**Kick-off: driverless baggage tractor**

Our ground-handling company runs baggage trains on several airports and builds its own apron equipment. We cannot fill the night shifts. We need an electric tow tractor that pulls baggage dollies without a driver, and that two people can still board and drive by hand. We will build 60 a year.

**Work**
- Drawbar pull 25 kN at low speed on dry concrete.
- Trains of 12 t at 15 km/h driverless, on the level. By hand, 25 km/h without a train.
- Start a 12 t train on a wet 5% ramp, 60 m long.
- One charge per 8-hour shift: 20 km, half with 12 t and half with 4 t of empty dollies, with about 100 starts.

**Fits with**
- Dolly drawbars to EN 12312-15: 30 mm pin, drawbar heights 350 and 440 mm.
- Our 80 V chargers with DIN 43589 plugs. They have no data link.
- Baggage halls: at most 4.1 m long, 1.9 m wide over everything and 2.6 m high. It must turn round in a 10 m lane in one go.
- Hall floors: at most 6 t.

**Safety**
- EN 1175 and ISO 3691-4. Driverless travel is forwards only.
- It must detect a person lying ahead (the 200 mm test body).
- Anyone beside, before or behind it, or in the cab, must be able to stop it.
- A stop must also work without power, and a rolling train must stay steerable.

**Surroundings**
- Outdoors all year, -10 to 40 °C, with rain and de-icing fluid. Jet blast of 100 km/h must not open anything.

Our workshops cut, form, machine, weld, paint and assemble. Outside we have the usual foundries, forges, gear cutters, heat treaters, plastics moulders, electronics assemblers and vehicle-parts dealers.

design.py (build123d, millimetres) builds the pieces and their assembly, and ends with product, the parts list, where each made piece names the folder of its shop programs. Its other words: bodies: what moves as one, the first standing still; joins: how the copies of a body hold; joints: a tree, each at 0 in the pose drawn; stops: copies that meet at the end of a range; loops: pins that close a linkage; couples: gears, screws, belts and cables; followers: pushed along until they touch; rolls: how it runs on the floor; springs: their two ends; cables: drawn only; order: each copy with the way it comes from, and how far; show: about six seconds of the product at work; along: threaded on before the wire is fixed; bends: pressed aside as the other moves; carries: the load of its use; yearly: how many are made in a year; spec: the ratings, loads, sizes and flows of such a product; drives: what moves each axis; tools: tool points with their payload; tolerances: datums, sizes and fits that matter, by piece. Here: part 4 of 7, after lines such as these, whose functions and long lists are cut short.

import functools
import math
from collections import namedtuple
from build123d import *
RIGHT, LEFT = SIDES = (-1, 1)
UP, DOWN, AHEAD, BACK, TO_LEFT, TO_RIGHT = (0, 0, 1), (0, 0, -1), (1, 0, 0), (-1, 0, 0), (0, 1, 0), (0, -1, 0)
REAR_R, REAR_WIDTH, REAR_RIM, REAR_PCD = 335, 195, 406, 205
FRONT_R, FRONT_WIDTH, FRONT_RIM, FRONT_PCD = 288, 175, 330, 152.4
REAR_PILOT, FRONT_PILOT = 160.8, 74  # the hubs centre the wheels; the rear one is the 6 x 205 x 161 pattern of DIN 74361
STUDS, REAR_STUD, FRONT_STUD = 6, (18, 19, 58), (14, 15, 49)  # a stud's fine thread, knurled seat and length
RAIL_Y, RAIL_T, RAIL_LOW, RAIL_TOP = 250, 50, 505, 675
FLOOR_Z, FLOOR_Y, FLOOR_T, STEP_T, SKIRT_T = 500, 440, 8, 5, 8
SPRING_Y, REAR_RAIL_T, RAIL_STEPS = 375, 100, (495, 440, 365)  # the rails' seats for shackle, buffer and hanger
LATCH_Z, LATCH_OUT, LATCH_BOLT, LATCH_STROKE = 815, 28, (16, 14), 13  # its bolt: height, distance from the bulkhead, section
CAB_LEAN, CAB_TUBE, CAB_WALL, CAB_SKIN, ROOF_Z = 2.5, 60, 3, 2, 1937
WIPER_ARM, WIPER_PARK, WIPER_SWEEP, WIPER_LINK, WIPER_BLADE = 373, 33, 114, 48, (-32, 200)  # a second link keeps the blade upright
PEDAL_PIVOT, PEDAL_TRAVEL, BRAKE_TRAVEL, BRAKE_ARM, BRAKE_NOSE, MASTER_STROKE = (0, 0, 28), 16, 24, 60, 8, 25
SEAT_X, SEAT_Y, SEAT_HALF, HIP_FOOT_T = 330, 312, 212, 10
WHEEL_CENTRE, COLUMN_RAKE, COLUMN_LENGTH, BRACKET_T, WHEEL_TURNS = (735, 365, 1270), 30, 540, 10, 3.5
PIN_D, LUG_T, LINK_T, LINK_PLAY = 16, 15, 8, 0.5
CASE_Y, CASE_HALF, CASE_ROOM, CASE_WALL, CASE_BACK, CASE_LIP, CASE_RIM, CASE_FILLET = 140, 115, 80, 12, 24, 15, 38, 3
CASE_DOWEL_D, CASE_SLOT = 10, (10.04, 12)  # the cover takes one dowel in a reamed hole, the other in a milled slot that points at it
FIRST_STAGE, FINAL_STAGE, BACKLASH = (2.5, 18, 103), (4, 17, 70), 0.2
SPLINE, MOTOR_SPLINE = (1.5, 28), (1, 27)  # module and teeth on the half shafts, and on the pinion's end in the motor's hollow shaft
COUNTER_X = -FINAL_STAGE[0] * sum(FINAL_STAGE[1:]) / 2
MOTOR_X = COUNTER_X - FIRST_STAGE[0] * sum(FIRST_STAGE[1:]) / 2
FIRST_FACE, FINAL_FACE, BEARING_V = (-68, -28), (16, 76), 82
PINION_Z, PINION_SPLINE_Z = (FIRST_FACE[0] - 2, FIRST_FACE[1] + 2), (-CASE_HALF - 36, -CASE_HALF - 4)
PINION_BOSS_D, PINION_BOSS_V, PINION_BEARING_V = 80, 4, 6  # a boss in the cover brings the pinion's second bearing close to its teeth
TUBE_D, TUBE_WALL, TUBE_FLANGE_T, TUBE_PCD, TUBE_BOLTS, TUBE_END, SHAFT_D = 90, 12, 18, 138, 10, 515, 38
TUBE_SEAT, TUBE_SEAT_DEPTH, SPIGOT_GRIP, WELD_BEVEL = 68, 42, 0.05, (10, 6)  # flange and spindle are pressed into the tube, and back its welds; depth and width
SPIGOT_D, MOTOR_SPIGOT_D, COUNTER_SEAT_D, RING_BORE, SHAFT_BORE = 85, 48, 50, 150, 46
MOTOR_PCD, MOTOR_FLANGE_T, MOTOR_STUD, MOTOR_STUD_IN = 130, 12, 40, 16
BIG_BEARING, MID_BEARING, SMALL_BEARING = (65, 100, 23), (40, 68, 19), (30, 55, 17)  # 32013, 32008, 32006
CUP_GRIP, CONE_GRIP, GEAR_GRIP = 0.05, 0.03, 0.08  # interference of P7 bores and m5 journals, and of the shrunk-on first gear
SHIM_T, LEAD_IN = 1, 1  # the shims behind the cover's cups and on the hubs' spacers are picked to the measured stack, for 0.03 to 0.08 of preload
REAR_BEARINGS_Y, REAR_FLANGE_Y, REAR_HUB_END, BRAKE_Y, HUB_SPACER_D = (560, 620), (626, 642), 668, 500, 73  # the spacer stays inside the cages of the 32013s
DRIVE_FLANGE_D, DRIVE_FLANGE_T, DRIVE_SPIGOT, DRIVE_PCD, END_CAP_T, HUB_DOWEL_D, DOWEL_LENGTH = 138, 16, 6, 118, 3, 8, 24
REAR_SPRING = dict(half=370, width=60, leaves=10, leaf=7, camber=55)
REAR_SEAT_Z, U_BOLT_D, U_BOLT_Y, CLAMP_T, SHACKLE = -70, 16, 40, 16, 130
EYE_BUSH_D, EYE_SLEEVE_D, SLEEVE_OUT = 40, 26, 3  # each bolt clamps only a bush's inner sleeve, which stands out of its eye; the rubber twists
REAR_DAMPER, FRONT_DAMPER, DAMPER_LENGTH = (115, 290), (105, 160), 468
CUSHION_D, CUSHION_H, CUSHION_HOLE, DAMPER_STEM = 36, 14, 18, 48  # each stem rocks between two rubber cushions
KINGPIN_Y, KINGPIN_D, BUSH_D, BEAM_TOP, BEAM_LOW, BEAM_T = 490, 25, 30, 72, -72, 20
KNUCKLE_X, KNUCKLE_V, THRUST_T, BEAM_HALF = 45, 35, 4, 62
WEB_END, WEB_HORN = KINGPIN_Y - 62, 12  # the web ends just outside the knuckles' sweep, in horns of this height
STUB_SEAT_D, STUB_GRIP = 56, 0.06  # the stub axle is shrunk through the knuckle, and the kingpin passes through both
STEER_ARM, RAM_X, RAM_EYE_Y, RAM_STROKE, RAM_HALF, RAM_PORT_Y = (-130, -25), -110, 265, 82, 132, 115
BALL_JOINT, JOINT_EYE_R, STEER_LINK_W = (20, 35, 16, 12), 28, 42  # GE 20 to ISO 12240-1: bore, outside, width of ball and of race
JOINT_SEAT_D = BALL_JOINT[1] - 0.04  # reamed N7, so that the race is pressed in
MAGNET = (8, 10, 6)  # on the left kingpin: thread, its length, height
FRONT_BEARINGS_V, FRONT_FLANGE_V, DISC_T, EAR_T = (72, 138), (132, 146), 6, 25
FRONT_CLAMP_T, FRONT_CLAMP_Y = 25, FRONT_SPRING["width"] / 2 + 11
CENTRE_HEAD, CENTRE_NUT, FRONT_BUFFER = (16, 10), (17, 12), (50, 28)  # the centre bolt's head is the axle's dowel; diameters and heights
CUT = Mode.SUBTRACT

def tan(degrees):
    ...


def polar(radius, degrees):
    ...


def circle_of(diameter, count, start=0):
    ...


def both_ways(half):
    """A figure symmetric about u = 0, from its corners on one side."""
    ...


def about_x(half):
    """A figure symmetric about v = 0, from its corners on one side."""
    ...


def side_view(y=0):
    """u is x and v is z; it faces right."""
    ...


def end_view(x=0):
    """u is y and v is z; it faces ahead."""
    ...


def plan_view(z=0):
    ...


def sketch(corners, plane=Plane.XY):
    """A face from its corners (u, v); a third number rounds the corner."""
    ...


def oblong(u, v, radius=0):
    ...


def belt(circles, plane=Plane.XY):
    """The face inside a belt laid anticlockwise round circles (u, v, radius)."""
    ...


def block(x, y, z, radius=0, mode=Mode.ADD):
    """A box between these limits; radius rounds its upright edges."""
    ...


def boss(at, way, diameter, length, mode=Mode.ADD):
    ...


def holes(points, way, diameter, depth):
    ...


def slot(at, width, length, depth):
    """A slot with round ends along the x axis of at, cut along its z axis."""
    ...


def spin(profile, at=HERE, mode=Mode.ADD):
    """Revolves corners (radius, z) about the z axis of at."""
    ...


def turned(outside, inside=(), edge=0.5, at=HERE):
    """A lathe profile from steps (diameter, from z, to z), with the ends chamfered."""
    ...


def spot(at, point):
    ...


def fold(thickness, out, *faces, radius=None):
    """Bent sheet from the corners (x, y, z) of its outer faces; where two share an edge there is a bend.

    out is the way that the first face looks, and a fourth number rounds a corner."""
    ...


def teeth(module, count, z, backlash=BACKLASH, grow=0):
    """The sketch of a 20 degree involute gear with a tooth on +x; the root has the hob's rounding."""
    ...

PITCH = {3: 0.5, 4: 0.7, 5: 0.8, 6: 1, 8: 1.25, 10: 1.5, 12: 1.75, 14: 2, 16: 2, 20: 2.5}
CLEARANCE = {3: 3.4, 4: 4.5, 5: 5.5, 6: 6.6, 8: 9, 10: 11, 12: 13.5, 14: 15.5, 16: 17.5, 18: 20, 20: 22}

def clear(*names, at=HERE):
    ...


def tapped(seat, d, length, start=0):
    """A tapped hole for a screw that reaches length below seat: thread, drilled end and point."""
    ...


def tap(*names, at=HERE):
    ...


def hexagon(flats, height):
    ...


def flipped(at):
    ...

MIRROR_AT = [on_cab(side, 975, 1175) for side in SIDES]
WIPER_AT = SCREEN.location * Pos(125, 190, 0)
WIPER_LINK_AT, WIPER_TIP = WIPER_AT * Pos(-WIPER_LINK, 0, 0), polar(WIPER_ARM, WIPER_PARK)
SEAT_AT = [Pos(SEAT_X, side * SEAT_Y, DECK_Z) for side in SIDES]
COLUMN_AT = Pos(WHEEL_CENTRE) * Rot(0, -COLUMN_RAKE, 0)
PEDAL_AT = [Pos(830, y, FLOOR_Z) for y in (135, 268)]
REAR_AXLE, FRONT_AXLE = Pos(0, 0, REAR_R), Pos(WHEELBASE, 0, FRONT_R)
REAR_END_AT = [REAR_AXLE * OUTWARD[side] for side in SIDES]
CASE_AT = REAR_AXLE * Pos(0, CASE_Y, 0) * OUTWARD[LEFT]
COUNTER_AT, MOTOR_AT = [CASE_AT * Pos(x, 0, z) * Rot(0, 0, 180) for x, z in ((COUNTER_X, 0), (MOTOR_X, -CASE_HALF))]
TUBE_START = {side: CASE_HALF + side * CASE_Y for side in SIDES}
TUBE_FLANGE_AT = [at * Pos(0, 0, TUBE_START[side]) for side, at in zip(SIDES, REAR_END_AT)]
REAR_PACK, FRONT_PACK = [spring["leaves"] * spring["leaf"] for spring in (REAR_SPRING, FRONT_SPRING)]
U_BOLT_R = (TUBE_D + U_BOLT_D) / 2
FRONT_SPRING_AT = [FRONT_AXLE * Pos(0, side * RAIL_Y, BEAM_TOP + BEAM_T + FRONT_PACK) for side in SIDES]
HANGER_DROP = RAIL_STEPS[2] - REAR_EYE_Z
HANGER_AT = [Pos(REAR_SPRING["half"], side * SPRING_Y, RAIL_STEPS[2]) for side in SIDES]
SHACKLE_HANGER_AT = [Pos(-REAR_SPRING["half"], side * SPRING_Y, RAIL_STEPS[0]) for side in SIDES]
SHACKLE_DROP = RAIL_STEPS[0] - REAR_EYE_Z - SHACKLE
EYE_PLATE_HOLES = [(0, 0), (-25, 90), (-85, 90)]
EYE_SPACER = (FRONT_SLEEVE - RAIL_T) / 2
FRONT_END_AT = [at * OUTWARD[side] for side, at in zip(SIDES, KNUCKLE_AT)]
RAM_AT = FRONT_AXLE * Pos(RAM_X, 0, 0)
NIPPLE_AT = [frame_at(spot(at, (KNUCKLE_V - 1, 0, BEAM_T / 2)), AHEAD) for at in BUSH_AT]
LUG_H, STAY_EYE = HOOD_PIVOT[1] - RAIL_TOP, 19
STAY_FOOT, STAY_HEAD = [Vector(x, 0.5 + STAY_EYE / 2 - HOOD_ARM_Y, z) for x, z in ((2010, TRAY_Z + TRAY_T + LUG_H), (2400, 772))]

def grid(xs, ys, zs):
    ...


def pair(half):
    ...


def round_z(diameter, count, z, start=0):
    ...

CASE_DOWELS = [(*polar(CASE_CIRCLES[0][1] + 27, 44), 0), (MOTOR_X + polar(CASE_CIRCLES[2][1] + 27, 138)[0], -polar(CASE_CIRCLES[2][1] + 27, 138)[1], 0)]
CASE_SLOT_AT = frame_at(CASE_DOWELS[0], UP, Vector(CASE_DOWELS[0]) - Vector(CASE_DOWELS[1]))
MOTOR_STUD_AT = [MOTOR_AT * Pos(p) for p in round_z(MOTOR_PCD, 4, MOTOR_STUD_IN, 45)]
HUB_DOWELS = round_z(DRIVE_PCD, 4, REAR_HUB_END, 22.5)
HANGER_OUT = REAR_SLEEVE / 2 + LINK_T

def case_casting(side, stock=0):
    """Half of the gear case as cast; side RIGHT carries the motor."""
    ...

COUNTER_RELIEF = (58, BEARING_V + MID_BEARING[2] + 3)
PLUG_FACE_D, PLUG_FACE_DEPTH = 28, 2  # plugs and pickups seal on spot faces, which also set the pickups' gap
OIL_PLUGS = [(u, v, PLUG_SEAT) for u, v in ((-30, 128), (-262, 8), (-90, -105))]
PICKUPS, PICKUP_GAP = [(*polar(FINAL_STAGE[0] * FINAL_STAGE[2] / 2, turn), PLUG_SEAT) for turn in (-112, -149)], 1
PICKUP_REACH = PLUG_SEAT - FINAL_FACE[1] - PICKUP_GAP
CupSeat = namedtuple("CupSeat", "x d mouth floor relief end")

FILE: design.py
def cup_seats(side):
    """With the relief behind each; the cover's are deeper by a shim. In the case, the relief behind the pinion's cup also centres the motor."""
    def seat(x, bearing, relief, mouth=CASE_ROOM, start=BEARING_V):
        return CupSeat(x, bearing[1] - CUP_GRIP, mouth, start + bearing[2] + SHIM_T * (side == LEFT), *relief)

    pinion = [(MOTOR_SPIGOT_D, CASE_HALF)] if side == RIGHT else [(MOTOR_SPIGOT_D, PINION_BEARING_V + SMALL_BEARING[2] + 4), PINION_BOSS_V, PINION_BEARING_V]
    return [seat(0, BIG_BEARING, (SPIGOT_D, CASE_HALF)), seat(COUNTER_X, MID_BEARING, COUNTER_RELIEF), seat(MOTOR_X, SMALL_BEARING, *pinion)]


def make_gear_case(side):
    way = (0, 0, side)
    with BuildPart() as case:
        add(case_casting(side))
        for x, d, mouth, floor, relief, end in cup_seats(side):
            lead = [(d / 2 + LEAD_IN, 0), (d / 2 + LEAD_IN, mouth), (d / 2, mouth + LEAD_IN)]
            spin([(r, side * z) for r, z in ((0, 0), *lead, (d / 2, floor), (0, floor))], Pos(x, 0, 0), CUT)
            holes([(x, 0, 0)], way, relief, end)
        holes(CASE_DOWELS, way, CASE_DOWEL_D, CASE_LIP)
        flange = round_z(TUBE_PCD, TUBE_BOLTS, side * CASE_HALF, 90)
        holes(flange, (0, 0, -side), 12, 20.5)
        holes(flange, (0, 0, -side), 12 - PITCH[12], CASE_HALF)  # drilled through; the bolts go in with sealant
        if side == RIGHT:
            for at in MOTOR_STUD_AT:
                tapped(flipped(CASE_AT.inverse() * at * Pos(0, 0, -MOTOR_STUD_IN)), 10, MOTOR_STUD_IN)
            tap("case", at=CASE_AT)
        else:
            slot(CASE_SLOT_AT, *CASE_SLOT, CASE_LIP)
            holes(OIL_PLUGS + PICKUPS, UP, PLUG_FACE_D, PLUG_FACE_DEPTH)
            holes(OIL_PLUGS + PICKUPS, DOWN, 16, CASE_BACK + 1)
            clear("case", at=CASE_AT)
    return case.part


KEY = (14, 9, 40, 3.8)  # DIN 6885 for the countershaft: width, height, length, depth in the hub


def key_shape(z, mode):
    width, height, length, depth = KEY
    extrude(belt([(0, z + k, width / 2) for k in pair((length - width) / 2)], end_view(COUNTER_SEAT_D / 2 + depth - 0.3 - height)), height, mode=mode)


def make_key():
    with BuildPart() as key:
        key_shape(0, Mode.ADD)
    return key.part


FIRST_HUB, FIRST_HUB_D = FIRST_FACE[0] - 10, 80
PINION_JOURNALS = [(SMALL_BEARING[0] + CONE_GRIP, z, z + SMALL_BEARING[2]) for z in (-BEARING_V - SMALL_BEARING[2], PINION_BEARING_V)]
PINION_STEPS = [(24, PINION_SPLINE_Z[0], PINION_JOURNALS[0][1]), PINION_JOURNALS[0], (38, -BEARING_V, PINION_BEARING_V), PINION_JOURNALS[1]]


def make_motor_pinion():
    """It is cut on its shaft, between two bearings: full pull bends it with 75 MPa and opens the face by 0.004; the spline passes only torque."""
    with BuildPart() as pinion:
        turned(PINION_STEPS, edge=1)
        extrude(teeth(*FIRST_STAGE[:2], PINION_Z[0]), PINION_Z[1] - PINION_Z[0])
        extrude(teeth(*MOTOR_SPLINE, PINION_SPLINE_Z[0], SPLINE_PLAY), PINION_SPLINE_Z[1] - PINION_SPLINE_Z[0])
    return pinion.part


def make_first_gear():
    with BuildPart() as gear:
        extrude(teeth(FIRST_STAGE[0], FIRST_STAGE[2], FIRST_FACE[0]), FIRST_FACE[1] - FIRST_FACE[0])
        boss((0, 0, FIRST_HUB), UP, FIRST_HUB_D, FIRST_FACE[0] - FIRST_HUB)
        holes([(0, 0, FIRST_HUB)], UP, COUNTER_SEAT_D, 60)
        block((0, COUNTER_SEAT_D / 2 + KEY[3]), pair(KEY[0] / 2), (FIRST_HUB, FIRST_FACE[1]), mode=CUT)
    return gear.part


COUNTER_TEETH, COUNTER_END = (FINAL_FACE[0] - 2, FINAL_FACE[1] + 2), BEARING_V + MID_BEARING[2]
COUNTER_STEPS = [(MID_BEARING[0] + CONE_GRIP, -COUNTER_END, -BEARING_V), (COUNTER_SEAT_D + GEAR_GRIP, -BEARING_V, FIRST_FACE[1]),
                 (56, FIRST_FACE[1], COUNTER_TEETH[1]), (50, COUNTER_TEETH[1], BEARING_V), (MID_BEARING[0] + CONE_GRIP, BEARING_V, COUNTER_END)]


def make_countershaft():
    with BuildPart() as shaft:
        turned(COUNTER_STEPS, edge=1)
        extrude(teeth(*FINAL_STAGE[:2], COUNTER_TEETH[0]), COUNTER_TEETH[1] - COUNTER_TEETH[0])
        key_shape((FIRST_HUB + FIRST_FACE[1]) / 2, CUT)
    return shaft.part


def make_final_gear():
    with BuildPart() as gear:
        extrude(teeth(FINAL_STAGE[0], FINAL_STAGE[2], FINAL_FACE[0]), FINAL_FACE[1] - FINAL_FACE[0])
        holes([(0, 0, 0)], UP, RING_BORE, 100)
        tap("final gear", at=CASE_AT)
    return gear.part


DIFF_MIDDLE, SIDE_GEAR = 28, (4, 44)  # where the cross pin is; a side gear's span from there
SPLINE_LENGTH, SPLINE_PLAY = SIDE_GEAR[1] - SIDE_GEAR[0] - 2, 0.1


def make_differential():
    neck, end = BIG_BEARING[0], BEARING_V + BIG_BEARING[2]
    low, high = [DIFF_MIDDLE + k for k in pair(SIDE_GEAR[1] + 0.1)]
    with BuildPart() as carrier:
        turned([(neck, -end, -BEARING_V), (76, -BEARING_V, -24), (RING_BORE, -24, FINAL_FACE[0] - 14), (204, FINAL_FACE[0] - 14, FINAL_FACE[0]),
                (RING_BORE, FINAL_FACE[0], 79), (76, 79, BEARING_V), (neck, BEARING_V, end)],
               [(SHAFT_BORE, -end, low), (90.2, low, high), (SHAFT_BORE, high, end)], 1)
        boss((-50, 0, DIFF_MIDDLE), AHEAD, 2 * SIDE_GEAR[0] - 0.2, 100)
        clear("final gear", at=CASE_AT)
    return carrier.part


def make_side_gear():
    with BuildPart() as gear:
        turned([(90, *SIDE_GEAR)], edge=1)
        extrude(splined_bore(0), SIDE_GEAR[1], mode=CUT)
    return gear.part


def shaft_start(side):
    return side * (CASE_Y + DIFF_MIDDLE) + SIDE_GEAR[0] + 2


def spline_spans(side):
    """In the side gear and in the drive flange; the shaft is bolted to the end cap, and stops 2 mm short of the cross pin."""
    return (shaft_start(side), shaft_start(side) + SPLINE_LENGTH), (REAR_HUB_END - DRIVE_SPIGOT - 2, REAR_HUB_END + DRIVE_FLANGE_T)


def make_half_shaft(side):
    """Hardened through to 44 HRC, about 1,200 MPa at yield; the shank is thinner than the splines' roots, and bears 410 MPa of shear at full pull."""
    spans = spline_spans(side)
    with BuildPart() as shaft:
        turned([(SHAFT_D, spans[0][0], spans[1][1])], edge=0)
        for start, end in spans:
            extrude(teeth(*SPLINE, start, SPLINE_PLAY), end - start)
        tap("shaft ends", at=REAR_END_AT[side > 0])
    return shaft.part


def splined_bore(z):
    return teeth(*SPLINE, z, SPLINE_PLAY, 0.06)


DRIVE_FLANGE_STEPS = [(BIG_BEARING[1] - 0.25, REAR_HUB_END - DRIVE_SPIGOT, REAR_HUB_END), (DRIVE_FLANGE_D, REAR_HUB_END, REAR_HUB_END + DRIVE_FLANGE_T)]


def make_drive_flange():
    with BuildPart() as flange:
        turned(DRIVE_FLANGE_STEPS, edge=1)
        extrude(splined_bore(REAR_HUB_END - DRIVE_SPIGOT), DRIVE_SPIGOT + DRIVE_FLANGE_T, mode=CUT)
        holes(HUB_DOWELS, UP, HUB_DOWEL_D, DRIVE_FLANGE_T)
        clear("drive flanges", at=REAR_END_AT[1])
    return flange.part


def make_end_cap():
    """It keeps the oil and the half shaft in."""
    with BuildPart() as cap:
        boss((0, 0, REAR_HUB_END + DRIVE_FLANGE_T), UP, DRIVE_FLANGE_D - 2, END_CAP_T)
        clear("drive flanges", "shaft ends", at=REAR_END_AT[1])
    return cap.part


def make_tube_flange():
    end = TUBE_FLANGE_T + 25
    with BuildPart() as flange:
        turned([(SPIGOT_D - 0.05, -8, 0), (170, 0, TUBE_FLANGE_T), (TUBE_SEAT + SPIGOT_GRIP, TUBE_FLANGE_T, end)], [(SHAFT_BORE + 4, -8, end)], 1)
        clear("tubes", at=TUBE_FLANGE_AT[1])
    return flange.part


def weld_bevel(z, way):
    """From the root of a weld on the axle tube to its outside."""
    return [(TUBE_D / 2 - WELD_BEVEL[0], z), (TUBE_D / 2, z + way * WELD_BEVEL[1])]


def make_axle_tube(side):
    start, seat, inside = TUBE_START[side] + TUBE_FLANGE_T, TUBE_SEAT / 2, TUBE_D / 2 - TUBE_WALL
    with BuildPart() as tube:
        spin([*weld_bevel(start, 1), *weld_bevel(TUBE_END, -1)[::-1], (seat, TUBE_END), (seat, TUBE_END - TUBE_SEAT_DEPTH), (inside, TUBE_END - TUBE_SEAT_DEPTH),
              (inside, start + TUBE_SEAT_DEPTH), (seat, start + TUBE_SEAT_DEPTH), (seat, start)])
    return tube.part


REAR_NUT_Y = REAR_BEARINGS_Y[1] + BIG_BEARING[2]
HUB_NUT, SPINDLE_NUT = (60, 80, 11), (25, 38, 7)  # KM 12 and KM 5 to DIN 981: thread, outside, height
HUB_TAB, SPINDLE_TAB = (1.5, 73, 86, 8, 17), (1.25, 32, 42, 5, 13)  # MB 12 and MB 5 to DIN 5406: thickness, ring, outside, tongue's width, tabs
TONGUE_GROOVE, TONGUED_T = 3, 3  # depth of the groove along each thread; thickness of the tongued washer on a front cone
HUB_GROOVE = (HUB_NUT[0], 10, REAR_NUT_Y + 2)  # thread, width, middle of its round end


def tongue_groove(d, width, start):
    extrude(belt([(0, start + k, width / 2) for k in (0, 30)], end_view(d / 2 - TONGUE_GROOVE)), 10, mode=CUT)


def make_axle_end():
    start, end = TUBE_END - TUBE_SEAT_DEPTH + 2, REAR_NUT_Y + 16
    with BuildPart() as spindle:
        turned([(TUBE_SEAT + SPIGOT_GRIP, start, TUBE_END), (TUBE_D, TUBE_END, TUBE_END + 20), (80, TUBE_END + 20, REAR_BEARINGS_Y[0]),
                (BIG_BEARING[0], REAR_BEARINGS_Y[0], REAR_NUT_Y - 1), (HUB_NUT[0] - 3, REAR_NUT_Y - 1, REAR_NUT_Y + 3), (HUB_NUT[0], REAR_NUT_Y + 3, end)],
               [(SHAFT_BORE, start, end)], 1)
        spin([*weld_bevel(TUBE_END, 1), (TUBE_D / 2, TUBE_END)], mode=CUT)
        tongue_groove(*HUB_GROOVE)
    return spindle.part


def make_brake_flange():
    with BuildPart() as flange:
        turned([(160, BRAKE_Y - 12, BRAKE_Y)], [(TUBE_D + 0.3, BRAKE_Y - 12, BRAKE_Y)], 0)
        tap("brakes", at=REAR_END_AT[1])
    return flange.part


def make_spring_seat():
    with BuildPart() as seat:
        extrude(sketch(both_ways([(62, REAR_SEAT_Z), (62, REAR_SEAT_Z + 24), (44, -22)]), side_view()), REAR_SPRING["width"] / 2, both=True)
        holes([(0, -50, 0)], TO_LEFT, TUBE_D, 100)
        tap("centre bolts", at=REAR_AXLE * Pos(0, SPRING_Y, 0))
    return seat.part


def make_hub_spacer():
    """Between the cones of a rear hub; the nut clamps it, and the shim on its end sets their preload."""
    length = REAR_BEARINGS_Y[1] - REAR_BEARINGS_Y[0] - BIG_BEARING[2] - SHIM_T
    with BuildPart() as spacer:
        turned([(HUB_SPACER_D, 0, length)], [(BIG_BEARING[0] + 0.1, 0, length)], 0)
    return spacer.part


def make_rear_hub():
    inner, outer = REAR_BEARINGS_Y
    start, seat = inner - 14, BIG_BEARING[1] - CUP_GRIP
    with BuildPart() as hub:
        turned([(DRIVE_FLANGE_D, start, REAR_FLANGE_Y[0]), (256, *REAR_FLANGE_Y), (REAR_PILOT, REAR_FLANGE_Y[1], REAR_HUB_END)],
               [(seat, start, inner + BIG_BEARING[2]), (86, inner + BIG_BEARING[2], outer), (seat, outer, REAR_HUB_END)], 1)
        holes(round_z(REAR_PCD, STUDS, REAR_FLANGE_Y[0], 30), UP, REAR_STUD[1], 20)
        tap("drive flanges", at=REAR_END_AT[1])
        for p in HUB_DOWELS:
            spin([(0, 0), (HUB_DOWEL_D / 2, 0), (HUB_DOWEL_D / 2, -DOWEL_LENGTH / 2 - 1), (0, -DOWEL_LENGTH / 2 - 1 - HUB_DOWEL_D / 2 / tan(59))], Pos(p), CUT)
    return hub.part


U_BOLT_LEG = -REAR_SEAT_Z + REAR_PACK + CLAMP_T + 20


def make_u_bolt():
    with BuildPart() as bolt:
        revolve(Face(Wire.make_circle(U_BOLT_D / 2, Plane((U_BOLT_R, 0, 0)))), Axis((0, 0, 0), TO_RIGHT), 180)
        for side in SIDES:
            boss((side * U_BOLT_R, 0, 0), DOWN, U_BOLT_D, U_BOLT_LEG)
    return bolt.part


def make_rear_clamp():
    ear = REAR_DAMPER[0], REAR_DAMPER[1] - SPRING_Y
    with BuildPart() as clamp:
        extrude(sketch([(-80, 66, 12), (-80, -66, 12), (40, -66, 20), (ear[0] - 15, ear[1] - 30, 20), (ear[0] + 38, ear[1] - 10, 20), (80, 66, 12)]),
                CLAMP_T / 2, both=True)
        holes(grid(pair(U_BOLT_R), pair(U_BOLT_Y), [-CLAMP_T]), UP, CLEARANCE[U_BOLT_D], 2 * CLAMP_T)
        holes([(*ear, -CLAMP_T)], UP, CUSHION_HOLE, 2 * CLAMP_T)
        holes([(0, 0, -CLAMP_T)], UP, CLEARANCE[10], 2 * CLAMP_T)
    return clamp.part


def make_hanger():
    """A channel under the rear rail, for the spring's fixed eye."""
    half, low = HANGER_OUT, -HANGER_DROP - 24
    with BuildPart() as hanger:
        fold(LINK_T, UP, [(-62, -half, 0), (62, -half, 0), (62, half, 0), (-62, half, 0)],
             *[[(-62, side * half, 0), (62, side * half, 0), (62, side * half, -30), (26, side * half, low, 15), (-26, side * half, low, 15),
                (-62, side * half, -30)] for side in SIDES])
        holes([(0, -half, -HANGER_DROP)], TO_LEFT, PIN_D + 0.5, 2 * half)
        clear("hangers", at=HANGER_AT[1])
    return hanger.part


def make_shackle_hanger():
    """An eye under the rear rail, for the shackle's bush."""
    eye = EYE_BUSH_D / 2 + 10
    with BuildPart() as hanger:
        extrude(sketch(both_ways([(68, 0), (68, -CLAMP_T), (eye, -CLAMP_T, 5), (eye, -SHACKLE_DROP - eye, eye - 2)]), side_view()), RAIL_T / 2, both=True)
        holes([(0, -RAIL_T, -SHACKLE_DROP)], TO_LEFT, EYE_BUSH_D, 2 * RAIL_T)
        clear("shackle hangers", at=SHACKLE_HANGER_AT[1])
    return hanger.part


def make_shackle():
    with BuildPart() as shackle:
        extrude(belt([(0, 0, 22), (0, SHACKLE, 22)], side_view()), LINK_T / 2, both=True)
        holes(grid([0], [-LINK_T], (0, SHACKLE)), TO_LEFT, PIN_D + 0.5, 2 * LINK_T)
    return shackle.part


def make_eye_plate():
    with BuildPart() as plate:
        extrude(belt([(u, v, 24) for u, v in EYE_PLATE_HOLES], side_view()), LINK_T / 2, both=True)
        holes([(u, -LINK_T, v) for u, v in EYE_PLATE_HOLES], TO_LEFT, PIN_D + 0.5, 2 * LINK_T)
    return plate.part


def make_eye_spacer():
    """Between the rail and an eye plate, as the spring is wider than the rail."""
    with BuildPart() as spacer:
        turned([(40, 0, EYE_SPACER)], [(PIN_D + 0.5, 0, EYE_SPACER)], 0)
    return spacer.part


# ---------------------------------------------------------------- front axle
def make_beam_plate(top):
    tip, (x, y) = KNUCKLE_V - 1, FRONT_DAMPER
    ear = [] if top else [(BEAM_HALF, 80, 20), (x + 28, y - 25, 20), (x + 28, y + 25, 20), (BEAM_HALF, 240, 20)]
    end = both_ways([(BEAM_HALF, KINGPIN_Y - 60, 30), (tip, KINGPIN_Y - 24, 30), (tip, KINGPIN_Y + tip, 22)])
    with BuildPart() as plate:
        extrude(sketch(about_x(ear + end), plan_view(BEAM_TOP if top else BEAM_LOW - BEAM_T)), BEAM_T)
        holes(grid([0], pair(KINGPIN_Y), [-100]), UP, BUSH_D, 200)
        for at in NIPPLE_AT[not top::2]:
            mouth = FRONT_AXLE.inverse() * at
            holes([mouth.position], BACK, 6, 8)
            holes([mouth.position], BACK, 6 - PITCH[6], tip)
        if top:
            tap("front clamps", "angle sensor", at=FRONT_AXLE)
            holes(grid([0], pair(RAIL_Y), [BEAM_TOP]), UP, CENTRE_HEAD[0], BEAM_T)
        else:
            holes(grid([x], pair(y), [-100]), UP, CUSHION_HOLE, 200)
    return plate.part


def make_beam_web():
    """Each end is scalloped, so that its horns bend with the plates; the welds run round their tips, where the toes are ground."""
    with BuildPart() as web:
        block(pair(BEAM_T / 2), pair(WEB_END), (BEAM_LOW, BEAM_TOP))
        holes(grid([-BEAM_T / 2], pair(WEB_END), [0]), AHEAD, BEAM_TOP - BEAM_LOW - 2 * WEB_HORN, BEAM_T)
        clear("ram", at=FRONT_AXLE)
    return web.part


def make_front_clamp():
    with BuildPart() as clamp:
        block(pair(60), pair(FRONT_CLAMP_Y + 18), (0, FRONT_CLAMP_T), 10)
        holes([(0, 0, 0)], UP, CENTRE_NUT[0] + 3, FRONT_CLAMP_T)
        clear("front clamps", at=FRONT_SPRING_AT[1])
    return clamp.part


def make_kingpin_bush():
    """A groove round it leads the grease to its cross hole; the bore closes by 0.05 as it is pressed in."""
    seat, (low, high) = BUSH_D + 0.06, [BEAM_T / 2 + k for k in pair(2)]
    with BuildPart() as bush:
        turned([(46, -THRUST_T, 0), (seat, 0, low), (BUSH_D - 1.4, low, high), (seat, high, BEAM_T)], [(KINGPIN_D + 0.08, -THRUST_T, BEAM_T)])
        holes([(0, 0, BEAM_T / 2)], AHEAD, 3, BUSH_D)
    return bush.part


def make_grease_nipple():
    with BuildPart() as nipple:
        hexagon(7, 3)
        spin([(0, -5.5), (3, -5.5), (3, 3), (2.3, 4.5), (2.3, 6.5), (3.25, 8, 1), (2, 10.5), (0, 10.5)])
    return nipple.part


def make_kingpin():
    with BuildPart() as pin:
        turned([(KINGPIN_D - 0.02, BEAM_LOW - BEAM_T, BEAM_TOP + BEAM_T)], edge=1)
        holes([(-KINGPIN_D, 0, 0)], AHEAD, 10, 2 * KINGPIN_D)
        tapped(Pos(0, 0, BEAM_TOP + BEAM_T), *MAGNET[:2])
    return pin.part


KNUCKLE_HALF = BEAM_TOP - THRUST_T - 0.4


def knuckle_blank():
    with BuildPart() as blank:
        block(pair(KNUCKLE_X), pair(KNUCKLE_HALF), pair(KNUCKLE_V))
        holes([(0, -BEAM_TOP, 0)], TO_LEFT, KINGPIN_D, 2 * BEAM_TOP)
        holes([(0, 0, 0)], AHEAD, CLEARANCE[10], KNUCKLE_X)
    return blank.part


def make_knuckle():
    r = STUB_SEAT_D / 2
    with BuildPart() as knuckle:
        add(knuckle_blank())
        spin([(0, -KNUCKLE_V), (r, -KNUCKLE_V), (r, KNUCKLE_V - LEAD_IN), (r + LEAD_IN, KNUCKLE_V), (0, KNUCKLE_V)], mode=CUT)
    return knuckle.part


FRONT_NUT_V = FRONT_BEARINGS_V[1] + SMALL_BEARING[2]
SPINDLE_GROOVE = (SPINDLE_NUT[0], 6, FRONT_NUT_V + 1.5)
STUB_STEPS = [(STUB_SEAT_D + STUB_GRIP, -KNUCKLE_V, KNUCKLE_V), (70, KNUCKLE_V, KNUCKLE_V + 16), (50, KNUCKLE_V + 16, FRONT_BEARINGS_V[0]),
              (MID_BEARING[0], FRONT_BEARINGS_V[0], FRONT_BEARINGS_V[0] + 22), (35, FRONT_BEARINGS_V[0] + 22, FRONT_BEARINGS_V[1] - 4),
              (SMALL_BEARING[0], FRONT_BEARINGS_V[1] - 4, FRONT_NUT_V - 2), (SPINDLE_NUT[0] - 2.4, FRONT_NUT_V - 2, FRONT_NUT_V + 1),
              (SPINDLE_NUT[0], FRONT_NUT_V + 1, FRONT_NUT_V + 13)]


def make_stub_axle():
    with BuildPart() as stub:
        turned(STUB_STEPS, edge=1)
        holes([(0, -STUB_SEAT_D, 0)], TO_LEFT, KINGPIN_D + 1, 2 * STUB_SEAT_D)
        holes([(0, 0, 0)], AHEAD, CLEARANCE[10], STUB_SEAT_D)
        tongue_groove(*SPINDLE_GROOVE)
    return stub.part


def make_steering_arm():
    """It is butt-welded to the knuckle through its whole thickness."""
    (x, v), r = STEER_ARM, JOINT_EYE_R
    with BuildPart() as arm:
        extrude(sketch([(-KNUCKLE_X, 22), (x - r, v + r - 2, r - 4), (x - r, v - r - 2, r - 4), (-KNUCKLE_X, -KNUCKLE_V + 3)], side_view()), LUG_T / 2, both=True)
        holes([(x, -LUG_T, v)], TO_LEFT, JOINT_SEAT_D, 2 * LUG_T)
    return arm.part


def make_caliper_ear():
    """It is butt-welded to the knuckle from both sides, and the bead ground flush beside the kingpin's screw; a 0.6 g stop puts about 100 MPa on its root."""
    with BuildPart() as ear:
        extrude(sketch(about_x([(KNUCKLE_X, 58), (122, 58, 15)]), plan_view(KNUCKLE_V - EAR_T)), EAR_T)
        clear("calipers", at=FRONT_END_AT[1])
    return ear.part


FRONT_HUB_END = 172


def make_front_hub():
    inner, outer = FRONT_BEARINGS_V
    start, shoulder = inner - 13, inner + MID_BEARING[2]
    with BuildPart() as hub:
        turned([(90, start, FRONT_FLANGE_V[0]), (180, *FRONT_FLANGE_V), (FRONT_PILOT, FRONT_FLANGE_V[1], FRONT_HUB_END)],
               [(MID_BEARING[1] - CUP_GRIP, start, shoulder), (58, shoulder, shoulder + 8), (46, shoulder + 8, outer),
                (SMALL_BEARING[1] - CUP_GRIP, outer, FRONT_HUB_END)], 1)
        holes(round_z(FRONT_PCD, STUDS, FRONT_FLANGE_V[0]), UP, FRONT_STUD[1], 20)
    return hub.part


def make_hub_cap():
    end, seat = FRONT_HUB_END, SMALL_BEARING[1] / 2 + 0.01
    with BuildPart() as cap:
        spin([(23, end - 10), (seat - 0.6, end - 10), (seat, end - 8), (seat, end), (34, end), (34, end + 8), (29, end + 13), (0, end + 13), (0, end + 6),
              (23, end + 6)])
    return cap.part


# ---------------------------------------------------------------- bought running gear
def make_bearing_ring(size, outer):
    bore, outside, width = size
    middle = (bore + outside) / 2
    with BuildPart() as ring:
        turned([(outside if outer else middle - 0.1, 0, width)], [(middle + 0.1 if outer else bore, 0, width)])
    return ring.part


def make_lip_seal(bore, outside):
    with BuildPart() as seal:
        turned([(outside, 0, 10)], [(bore, 0, 2), (bore + 4, 2, 10)], 0)
    return seal.part


def make_lock_nut(d, outside, height):
    with BuildPart() as nut:
        turned([(outside, 0, height)], [(d, 0, height)])
        for turn in range(0, 360, 90):
            extrude(sketch(oblong((outside / 2 - 2.5, outside), pair(3)), Plane(Rot(0, 0, turn))), height, mode=CUT)
    return nut.part


def make_tongued_washer(d, thickness, outside, tongue):
    with BuildPart() as washer:
        turned([(outside, 0, thickness)], [(d + 0.2, 0, thickness)], 0)
        block((d / 2 - TONGUE_GROOVE + 0.5, d / 2 + 1), pair(tongue / 2), (0, thickness))
    return washer.part


def make_tab_washer(nut, thickness, ring, outside, tongue, tabs):
    """A punch, through the hub's open end, bends the tab that meets a slot into the nut."""
    slot = nut[1] / 2 - 2.3
    with BuildPart() as washer:
        add(make_tongued_washer(nut[0], thickness, ring, tongue))
        for k in range(tabs):
            extrude(sketch(oblong((ring / 2 - 1, outside / 2 if k else slot + thickness), pair(2.5)), Plane(Rot(0, 0, 360 * k / tabs))), thickness)
        block((slot, slot + thickness), pair(2.5), (0, thickness + 4))
    return washer.part


def make_wheel_stud(d, seat, length):
    with BuildPart() as stud:
        turned([(seat + 8, -5, 0), (seat + 0.04, 0, 13), (d, 13, length)])
    return stud.part


def make_wheel_nut(d):
    """With a flat collar, for a wheel that the hub centres."""
    with BuildPart() as nut:
        hexagon(1.5 * d, d + 2)
        turned([(2 * d + 3, 0, 4)])
        holes([(0, 0, 0)], UP, d, d + 2)
    return nut.part


def make_joint_ring(outer):
    """The ball of a spherical plain bearing, or its race."""
    bore, outside, ball, race = BALL_JOINT
    with BuildPart() as ring:
        if outer:
            turned([(outside, *pair(race / 2))])
            Sphere(14.55, mode=CUT)
        else:
            Sphere(14.5)
            block(pair(outside), pair(outside), pair(ball / 2), mode=Mode.INTERSECT)
            holes([(0, 0, -ball)], UP, bore, 2 * ball)
    return ring.part


SHOULDER = (30, 22)  # ISO 7379: lengths of shoulder and thread


def make_shoulder_screw():
    with BuildPart() as screw:
        turned([(16, -sum(SHOULDER), -SHOULDER[0]), (BALL_JOINT[0] - 0.03, -SHOULDER[0], 0), (30, 0, 14)], edge=1)
        extrude(sketch(circle_of(11.6, 6), plan_view(14)), -8, mode=CUT)
    return screw.part


def make_tyre(radius, width, rim, lugs):
    half, bead = width / 2, rim / 2
    wall = [(bead, half - 26), (bead + 17, half - 26), (bead + 24, half - 10, 5), (bead + 0.55 * (radius - bead), half + 2, 120), (radius - 2, half - 8, 26)]
    grooves = [corner for z in (46, 16) for corner in ((radius, z + 4), (radius - 8, z + 3), (radius - 8, z - 3), (radius, z - 4))]
    with BuildPart() as tyre:
        spin(about_x(wall + grooves))
        spin(about_x([(bead, half - 42), (bead + 0.55 * (radius - bead), half - 14, 60), (radius - 26, half - 26, 18)]), mode=CUT)
        if lugs:
            add([Solid.extrude(sketch([(radius + 5, side * 56), (radius - 9, side * 58), (radius - 14, side * (half - 18)), (radius - 36, side * (half - 2)),
                                       (radius + 5, side * half)], side_view(7)), (0, -14, 0))
                 .rotate(Axis.Z, (k + side / 4) * 360 / lugs) for side in SIDES for k in range(lugs)], mode=CUT)
    return tyre.part


def make_wheel(rim, width, face, thick, flat, dish, pcd, pilot, start, stud_d):
    """A steel disc wheel about its middle plane; face is where it lies on the hub, out to the radius flat, and dish where the disc meets the rim."""
    bead, seat = rim / 2, width / 2 - 26
    with BuildPart() as wheel:
        spin(about_x([(bead - 7, seat - 8), (bead - 5, seat + 8, 4), (bead + 17, seat + 10, 3), (bead + 17, seat), (bead, seat)]))
        spin([(pilot / 2, face), (flat, face, 8), (bead - 26, dish - 2), (bead - 6, dish - 2), (bead - 6, dish + 6), (bead - 20, dish + 6, 3),
              (flat + 3, face + thick, 14), (pilot / 2, face + thick)])
        holes(round_z(pcd, STUDS, face, start), UP, CLEARANCE[stud_d], thick)
    return wheel.part


def make_brake_drum():
    face = REAR_FLANGE_Y[1]
    with BuildPart() as drum:
        turned([(296, BRAKE_Y + 10, face + 8)], [(276, BRAKE_Y + 10, face), (REAR_PILOT + 0.3, face, face + 8)], 2)
        holes(round_z(REAR_PCD, STUDS, face, 30), UP, CLEARANCE[REAR_STUD[0]], 8)
    return drum.part


def make_drum_brake():
    with BuildPart() as brake:
        turned([(300, BRAKE_Y, BRAKE_Y + 6), (274, BRAKE_Y + 6, BRAKE_Y + 95)], [(TUBE_D + 1, BRAKE_Y, BRAKE_Y + 6), (236, BRAKE_Y + 6, BRAKE_Y + 95)], 0)
        block(pair(45), pair(150), (BRAKE_Y + 6, BRAKE_Y + 96), mode=CUT)
        for side in SIDES:  # wheel cylinder and parking expander between the shoes
            boss((-60, side * 100, BRAKE_Y + 23), AHEAD, 38, 120)
        clear("brakes", at=REAR_END_AT[1])
    return brake.part


def make_brake_disc():
    face = FRONT_FLANGE_V[1]
    with BuildPart() as disc:
        turned([(262, 82, 100), (194, 100, face + DISC_T)], [(182, 82, face), (FRONT_PILOT + 0.2, face, face + DISC_T)])
        holes(round_z(FRONT_PCD, STUDS, face), UP, CLEARANCE[FRONT_STUD[0]], DISC_T)
    return disc.part


def make_caliper():
    with BuildPart() as caliper:
        extrude(sketch(about_x([(92, 52, 6), (134, 52, 10), (148, 18, 30)]), plan_view(KNUCKLE_V)), 88)
        boss((0, 0, 81.7), UP, 266, 18.6, CUT)
        boss((0, 0, 100), UP, 200, 40, CUT)
        tap("calipers", at=FRONT_END_AT[1])
    return caliper.part


def make_leaf_spring(half, width, leaves, leaf, camber, centre_bolt=False):
    """Top leaf at z = 0 in the clamp, eyes with rubber bushes; the front one comes with its centre bolt."""
    flat, eye = 70, 22

    def rise(x):
        return (camber - eye + leaf) * (max(abs(x) - flat, 0) / (half - flat)) ** 2

    def curve(side, end, drop):
        return Edge.make_three_point_arc(*[(side * x, 0, rise(x) - drop) for x in (flat, (flat + end) / 2, end)])

    ends = [half - k * (half - 110) / (leaves - 1) for k in range(leaves)]
    with BuildPart() as spring:
        block(pair(flat), pair(width / 2), (-leaves * leaf, 0))
        for side in SIDES:
            edges = [curve(side, half, 0), Edge.make_line((side * flat, 0, 0), (side * flat, 0, -leaves * leaf)), curve(side, ends[-1], leaves * leaf)]
            for k, end in enumerate(ends):
                edges.append(Edge.make_line(*[(side * end, 0, rise(end) - n * leaf) for n in (k, k + 1)]))
                if k:
                    edges.append(Edge.make_three_point_arc(*[(side * x, 0, rise(x) - k * leaf) for x in (end, (end + ends[k - 1]) / 2, ends[k - 1])]))
            extrude(Face(Wire(edges)), width / 2, both=True)
            boss((side * half, -width / 2, camber), TO_LEFT, 2 * eye, width)
            boss((side * half, -width / 2 - SLEEVE_OUT, camber), TO_LEFT, EYE_SLEEVE_D, width + 2 * SLEEVE_OUT)
            clip = ends[2] - 25
            block([side * clip + k for k in pair(11)], pair(width / 2 + 4), (rise(clip) - 3 * leaf - 6, rise(clip) + 6))
        holes(grid(pair(half), [-width], [camber]), TO_LEFT, PIN_D + 0.2, 2 * width)
        if centre_bolt:
            turned([(CENTRE_HEAD[0] - 0.2, -leaves * leaf - CENTRE_HEAD[1], -leaves * leaf), (10, -leaves * leaf, 0), (CENTRE_NUT[0], 0, CENTRE_NUT[1])], edge=1)
        else:
            holes([(0, 0, 0)], DOWN, CLEARANCE[10], leaves * leaf)
    return spring.part


def make_shackle_bush(sleeve):
    """Outer sleeve, rubber and inner sleeve are drawn as one"""
    with BuildPart() as bush:
        turned([(EYE_SLEEVE_D, *pair(sleeve / 2))], [(PIN_D + 0.2, *pair(sleeve / 2))], 0)
        turned([(EYE_BUSH_D + 0.04, *pair(RAIL_T / 2))], [(PIN_D + 2, *pair(RAIL_T / 2))], 1)
    return bush.part


DAMPER_TUBE, PISTON_Z = 290, 200


def make_damper_tube(travel):
    """It ends the axle's droop; upward it has 20 mm to spare."""
    with BuildPart() as tube:
        turned([(12, -DAMPER_STEM, CUSHION_H), (50, CUSHION_H, DAMPER_TUBE)])
        holes([(0, 0, PISTON_Z - travel - 30)], UP, 40.1, 2 * travel + 40)
        holes([(0, 0, PISTON_Z)], UP, 18.1, DAMPER_TUBE)
    return tube.part


def make_damper_rod(length):
    seat = length - CUSHION_H
    with BuildPart() as rod:
        turned([(40, PISTON_Z - 10, PISTON_Z + 10), (18, PISTON_Z + 10, seat - 3), (CUSHION_D, seat - 3, seat), (12, seat, length + DAMPER_STEM)])
    return rod.part


def make_cushion():
    """Its collar centres it in the plate; a steel cup is bonded to its top."""
    with BuildPart() as cushion:
        spin([(6.1, -3), (CUSHION_HOLE / 2 - 0.2, -3), (CUSHION_HOLE / 2 - 0.2, 0), (CUSHION_D / 2, 0, 2), (CUSHION_D / 2, CUSHION_H, 1), (6.1, CUSHION_H)])
    return cushion.part


def make_bump_stop(d, height):
    with BuildPart() as stop:
        spin([(0, 16), (5, 16), (5, 0), (d / 2, 0), (d / 2, -8), (d / 2 - height / 8, -height, 5), (0, -height)])
    return stop.part

def make_ram_barrel():
    with BuildPart() as barrel:
        boss((0, -RAM_HALF, 0), TO_LEFT, 70, 2 * RAM_HALF)
        for side in SIDES:
            block((0, -RAM_X - BEAM_T / 2), [side * 105 + k for k in pair(20)], pair(38))
            boss((0, side * RAM_PORT_Y, 0), UP, 22, 48)  # port
        holes([(0, -RAM_STROKE - 20, 0)], TO_LEFT, 55.1, 2 * RAM_STROKE + 40)
        holes([(0, -RAM_HALF, 0)], TO_LEFT, 36.1, 2 * RAM_HALF)
        tap("ram", at=RAM_AT)
    return barrel.part


def make_ram_rod():
    """Its eyes have a right-hand and a left-hand thread, with lock nuts: turning the rod sets the toe."""
    end = RAM_EYE_Y - 44
    with BuildPart() as rod:
        boss((0, -end, 0), TO_LEFT, 36, 2 * end)
        boss((0, -20, 0), TO_LEFT, 55, 40)
        for side in SIDES:
            extrude(sketch(circle_of(41.6, 6), side_view(side * end)), 12, dir=(0, side, 0))
            boss((0, side * end, 0), (0, side, 0), 24, 20)
            boss((0, side * RAM_EYE_Y, -LUG_T / 2), UP, 2 * JOINT_EYE_R, LUG_T)
        holes(grid([0], pair(RAM_EYE_Y), [-LUG_T]), UP, JOINT_SEAT_D, 2 * LUG_T)
    return rod.part


MOTOR_LENGTH = 305


def make_motor():
    """Its face is at z = 0; the terminals are on top."""
    with BuildPart() as motor:
        turned([(170, -MOTOR_LENGTH, 20 - MOTOR_LENGTH), (236, 20 - MOTOR_LENGTH, -255), (226, -255, -40), (236, -40, 0), (MOTOR_SPIGOT_D - 0.04, 0, 6)],
               edge=2)
        for k in range(18):
            extrude(sketch(oblong((110, 118), pair(3)), Plane(Pos(0, 0, -255) * Rot(0, 0, 20 * k))), 215)
        block(pair(35), (100, 140), (-226, -100), 6)
        holes([(0, 0, -270)], UP, 32.1, 300)
        holes([(0, 0, -250.1)], UP, 130.6, 210.2)
        holes([(0, 0, -40)], UP, 42.1, 37)
        for turn in range(45, 360, 90):  # windows in the end shield, for a spanner on the nuts
            extrude(sketch([(48, -16, 10), (125, -50), (125, 50), (48, 16, 10)], Plane(Pos(0, 0, -MOTOR_FLANGE_T) * Rot(0, 0, turn))), -24, mode=CUT)
        clear("motor", at=MOTOR_AT)
    return motor.part


def make_motor_rotor():
    low, high = [z + CASE_HALF for z in PINION_SPLINE_Z]
    with BuildPart() as rotor:
        turned([(32, -269, -250), (130, -250, -40), (42, -40, high)])
        extrude(teeth(*MOTOR_SPLINE, low - 3, SPLINE_PLAY, 0.06), high - low + 3, mode=CUT)
    return rotor.part


def make_pickup():
    with BuildPart() as pickup:
        hexagon(22, 8)
        turned([(14, -PICKUP_REACH, -20), (16, -20, 0), (12, 0, 24)])
    return pickup.part


def make_oil_plug(breather=False):
    with BuildPart() as plug:
        hexagon(22, 9)
        boss((0, 0, 0), DOWN, 16, 12)
        if breather:
            turned([(10, 9, 12), (18, 12, 19)])
    return plug.part


def make_rod(d, length):
    """Threaded rod."""
    with BuildPart() as rod:
        spin([(0, 0), (d / 2, 0), (d / 2, 0.6 - length), (d / 2 - 0.6, -length), (0, -length)])
    return rod.part


def make_dowel(d, length=DOWEL_LENGTH):
    with BuildPart() as dowel:
        turned([(d, 0, length)], edge=d / 10)
    return dowel.part


# ---------------------------------------------------------------- bought cab and body fittings
SEAT_SOCKET = (-215, 0, 32)  # of the switch in the cushion


def make_seat():
    with BuildPart() as seat:
        for side in SIDES:
            block([side * 150 + k for k in pair(18)], pair(242), (0, 5), 6)
            block((-220, 225), [side * 150 + k for k in pair(16)], (5, 42))
        extrude(sketch([(-250, 42), (235, 42, 15), (245, 160, 45), (-60, 135, 300), (-250, 140)], side_view()), SEAT_HALF, both=True)
        extrude(sketch([(-250, 42, 20), (-160, 120), (-175, 260, 300), (-235, 525, 35), (-325, 520, 35), (-300, 160, 100)], side_view()), 205, both=True)
        for side in SIDES:  # bolsters
            extrude(sketch([(-170, 110), (200, 110), (200, 172, 40), (-170, 190, 20)], side_view(side * 180)), 28, both=True)
            extrude(sketch([(-260, 200), (-120, 215, 40), (-115, 380, 70), (-230, 500, 30), (-290, 480)], side_view(side * 185)), 26, both=True)
        block((SEAT_SOCKET[0], SEAT_SOCKET[0] + 30), pair(12), (SEAT_SOCKET[2] - 8, 42))
        clear("seats", at=SEAT_AT[1])
        tap("belts", at=SEAT_AT[1])
    return seat.part


def belt_anchor(length):
    extrude(belt([(0, 0, 15), (length, 0, 12)]), 4)
    holes([(0, 0, 0)], UP, CLEARANCE[10], 4)


def make_belt_retractor():
    """The lap belt is wound in, up to its tongue"""
    with BuildPart() as retractor:
        belt_anchor(40)
        block((22, 92), pair(30), (0, 34), 10)
        block((90, 115), pair(24), (12, 22), 4)
        block((113, 145), pair(12), (15.5, 18.5), 5)
    return retractor.part


def make_belt_buckle():
    with BuildPart() as buckle:
        belt_anchor(130)
        block((120, 190), pair(22), (0, 26), 8)
    return buckle.part


def make_column():
    low = -COLUMN_LENGTH
    with BuildPart() as column:
        turned([(96, low, low + 100), (44, low + 100, -92)], [(22.1, low, low + 30), (60.2, low + 30, low + 60), (22.1, low + 60, -92)])
        extrude(sketch(oblong(pair(62), pair(62), 12), plan_view(low)), 22)
        boss((40, -30, low + 60), TO_RIGHT, 68, 150)
        block((-44, -15), pair(9), (-315, -175))
        holes([(0, 0, low)], UP, 22.1, 30)
        holes([(0, 0, low + 30)], UP, 60.2, 30)
        tap("column", "column cover", at=COLUMN_AT)
    return column.part


def make_column_shaft():
    low = -COLUMN_LENGTH
    with BuildPart() as shaft:
        turned([(22, low - 38, low + 30.1), (60, low + 30.1, low + 59.9), (22, low + 59.9, -75), (18, -75, -43), (14, -43, -27)])
        for side in SIDES:
            block((side * 7.5, side * 12), pair(12), (-75, -42), mode=CUT)
            block((side * 4, side * 12), pair(12), (low - 38, low - 22), mode=CUT)
    return shaft.part


def make_steering_unit():
    top = -COLUMN_LENGTH - BRACKET_T
    with BuildPart() as unit:
        extrude(sketch(oblong(pair(62), pair(62), 12), plan_view(top)), -8)
        block(pair(38), pair(38), (top - 8, top - 120), 12)
        holes([(0, 0, top)], DOWN, 22.2, 30)
        clear("column", at=COLUMN_AT)
    return unit.part


def make_steering_wheel():
    with BuildPart() as wheel:
        Torus(165, 14)
        turned([(60, -75, -42)], edge=3)
        for turn in (60, 180, 300):
            extrude(sketch([(22, -62), (165, -7), (165, 5), (22, -46)], Plane(Rot(0, 0, turn) * side_view().location)), 9, both=True)
        add(Solid.make_cylinder(9.05, 40, plan_view(-76)) & Solid.make_box(15.1, 30, 40, Plane((-7.55, -15, -76))), mode=CUT)
    return wheel.part


def make_lever_base(length, cheek_y, cheek_h, foot, screws, at, slot=None):
    """The fixed part of a pedal or hand lever: a foot, two cheeks and the pin."""
    with BuildPart() as base:
        block(pair(length), pair(foot[0]), (0, foot[1]), 8)
        for side in SIDES:
            extrude(sketch(both_ways([(36, foot[1]), (18, cheek_h + 18, 14)]), side_view(side * (cheek_y + 3.2))), 3, both=True)
        boss((0, -cheek_y - 1, cheek_h), TO_LEFT, 12, 2 * cheek_y + 2)
        if slot:
            extrude(sketch(slot), foot[1], mode=CUT)
        clear(screws, at=at)
    return base.part


def make_pedal(arm=False):
    """The brake pedal's arm reaches through the floor to the master cylinder."""
    with BuildPart() as pedal:
        boss((0, -28, 0), TO_LEFT, 32, 56)
        if arm:
            extrude(belt([(0, 0, BRAKE_NOSE), (0, -BRAKE_ARM, BRAKE_NOSE)], side_view()), 5, both=True)
        tread = Plane(Rot(0, -48, 0))
        extrude(sketch(about_x([(0, 28), (45, 28), (60, 36), (200, 36, 14)]), tread), 12)
        for x in range(70, 190, 22):
            extrude(sketch(oblong((x, x + 8), pair(30)), tread), 15)
        holes([(0, -30, 0)], TO_LEFT, 12.1, 60)
    return pedal.part


MASTER_AT = Pos(-BRAKE_NOSE, 0, PEDAL_PIVOT[2] - BRAKE_ARM) * Rot(0, -90, 0)  # from the brake pedal's base: z runs back along the push rod
MASTER_PORTS = (100, 130, 160)


def make_master_cylinder():
    with BuildPart() as cylinder:
        turned([(36, 38, 185)], edge=2, at=MASTER_AT)
        block((-104, -76), pair(36), (-FLOOR_T - 24, -FLOOR_T), 8)
        for z in MASTER_PORTS:
            boss(spot(MASTER_AT, (0, 0, z)), DOWN, 16, 24)
        holes([MASTER_AT.position], BACK, 10.1, 70)
        holes([spot(MASTER_AT, (0, 0, 62))], BACK, 19.1, 20 + MASTER_STROKE)
        tap("master cylinder", at=PEDAL_AT[1])
    return cylinder.part


def make_push_rod():
    with BuildPart() as rod:
        turned([(22, 0, 4), (10, 4, 62), (19, 62, 82)], at=MASTER_AT)
    return rod.part


HAND_BRAKE_PIVOT = (0, 0, 45)


def make_hand_lever():
    with BuildPart() as lever:
        boss((0, -12, 0), TO_LEFT, 44, 24)
        way = Vector(polar(1, 25)[0], 0, polar(1, 25)[1])
        boss((0, 0, 0), way, 20, 200)
        boss(way * 170, way, 32, 120)
        holes([(0, -15, 0)], TO_LEFT, 12.1, 30)
    return lever.part


def make_mirror(side):
    """On the wind guard: x ahead, z outward, y up on the right and down on the left."""
    up = -side
    with BuildPart() as mirror_:
        block(pair(18), pair(38), (0, 12), 8)
        for a, b in (((0, 0, 10), (-40, 0, 130)), ((-40, 0, 130), (-95, up * 110, 130))):
            boss(a, Vector(b) - Vector(a), 18, math.dist(a, b))
        add(Solid.make_sphere(10, Plane((-40, 0, 130))))
        loft([sketch(oblong((up * 205 - half, up * 205 + half), (135 - wide, 135 + wide), wide - 8), end_view(x)) for x, half,
              wide in ((-135, 138, 76), (-105, 138, 76), (-75, 112, 52))], ruled=True)
        tap("mirrors", at=MIRROR_AT[side > 0])
    return mirror_.part


def make_wiper_motor():
    with BuildPart() as motor:
        block(pair(62), (-45, 25), (-CAB_SKIN - 55, -CAB_SKIN), 12)
        for x in (0, -WIPER_LINK):
            boss((x, 0, -CAB_SKIN), UP, 20, 14)
            holes([(x, 0, -20)], UP, 10.1, 40)
        tap("wiper", at=WIPER_AT)
    return motor.part


def make_wiper_arm(hub, root):
    """The driven arm, or the thinner link beside it."""
    with BuildPart() as arm:
        turned([(10, -19, 12.2), (hub, 12.2, 30)])
        extrude(belt([(0, 0, root), (*WIPER_TIP, 5)], plan_view(20)), 8)
        turned([(9, 10, 13), (6, 13, 21)], edge=0, at=Pos(*WIPER_TIP, 0))
    return arm.part


def make_wiper_blade():
    """With the carrier that both arms hold; the driven arm's tip is its origin."""
    x, y = WIPER_BLADE
    with BuildPart() as blade:
        extrude(belt([(-x - 10, -y, 4), (x - 10, y, 4)], plan_view(6.1)), 12)
        extrude(belt([(0, 0, 8), (-WIPER_LINK, 0, 8)], plan_view(13.1)), 6.8)
        holes(grid((0, -WIPER_LINK), [0], [13]), UP, 6.1, 8)
    return blade.part


def make_stay_tube():
    with BuildPart() as tube:
        boss((0, 0, -STAY_EYE / 2), UP, 22, STAY_EYE)
        boss((8, 0, 0), AHEAD, 18, 212)
        holes([(20, 0, 0)], AHEAD, 8.1, 200)
        holes([(0, 0, -STAY_EYE)], UP, 10.05, 2 * STAY_EYE)
    return tube.part


def make_stay_rod():
    length = (STAY_HEAD - STAY_FOOT).length
    with BuildPart() as rod:
        boss((length, 0, -STAY_EYE / 2), UP, 22, STAY_EYE)
        boss((26, 0, 0), AHEAD, 8, length - 34)
        holes([(length, 0, -STAY_EYE)], UP, 10.05, 2 * STAY_EYE)
    return rod.part


def make_latch_body():
    wide, high = LATCH_BOLT
    with BuildPart() as body:
        block((-LATCH_OUT, 16), (-72, 0), pair(18))
        extrude(sketch(oblong((-60, -12), pair(38), 10), end_view(-LATCH_OUT)), 4)
        block(pair(wide / 2 + 0.1), (-30, 0), pair(high / 2 + 0.1), mode=CUT)
        block(pair(wide / 2 + 3), (-30 - LATCH_STROKE, -26), pair(high / 2 + 0.1), mode=CUT)
        holes([(0, -72, 0)], TO_LEFT, 6.2, 40)
        for z in pair(28):  # slots, to set the seal's squeeze
            extrude(belt([(-36, z + k, CLEARANCE[6] / 2) for k in pair(2)], end_view(-LATCH_OUT)), 4, mode=CUT)
    return body.part


def make_latch_bolt():
    """The hood's tongue pushes its bevel back as it shuts."""
    wide, high = LATCH_BOLT
    with BuildPart() as bolt:
        extrude(sketch([(-30, -high / 2), (high, -high / 2), (high, 1 - high / 2), (0, high / 2), (-30, high / 2)], end_view()), wide / 2, both=True)
        block(pair(wide / 2 + 2.9), (-30, -26), pair(high / 2))
    return bolt.part
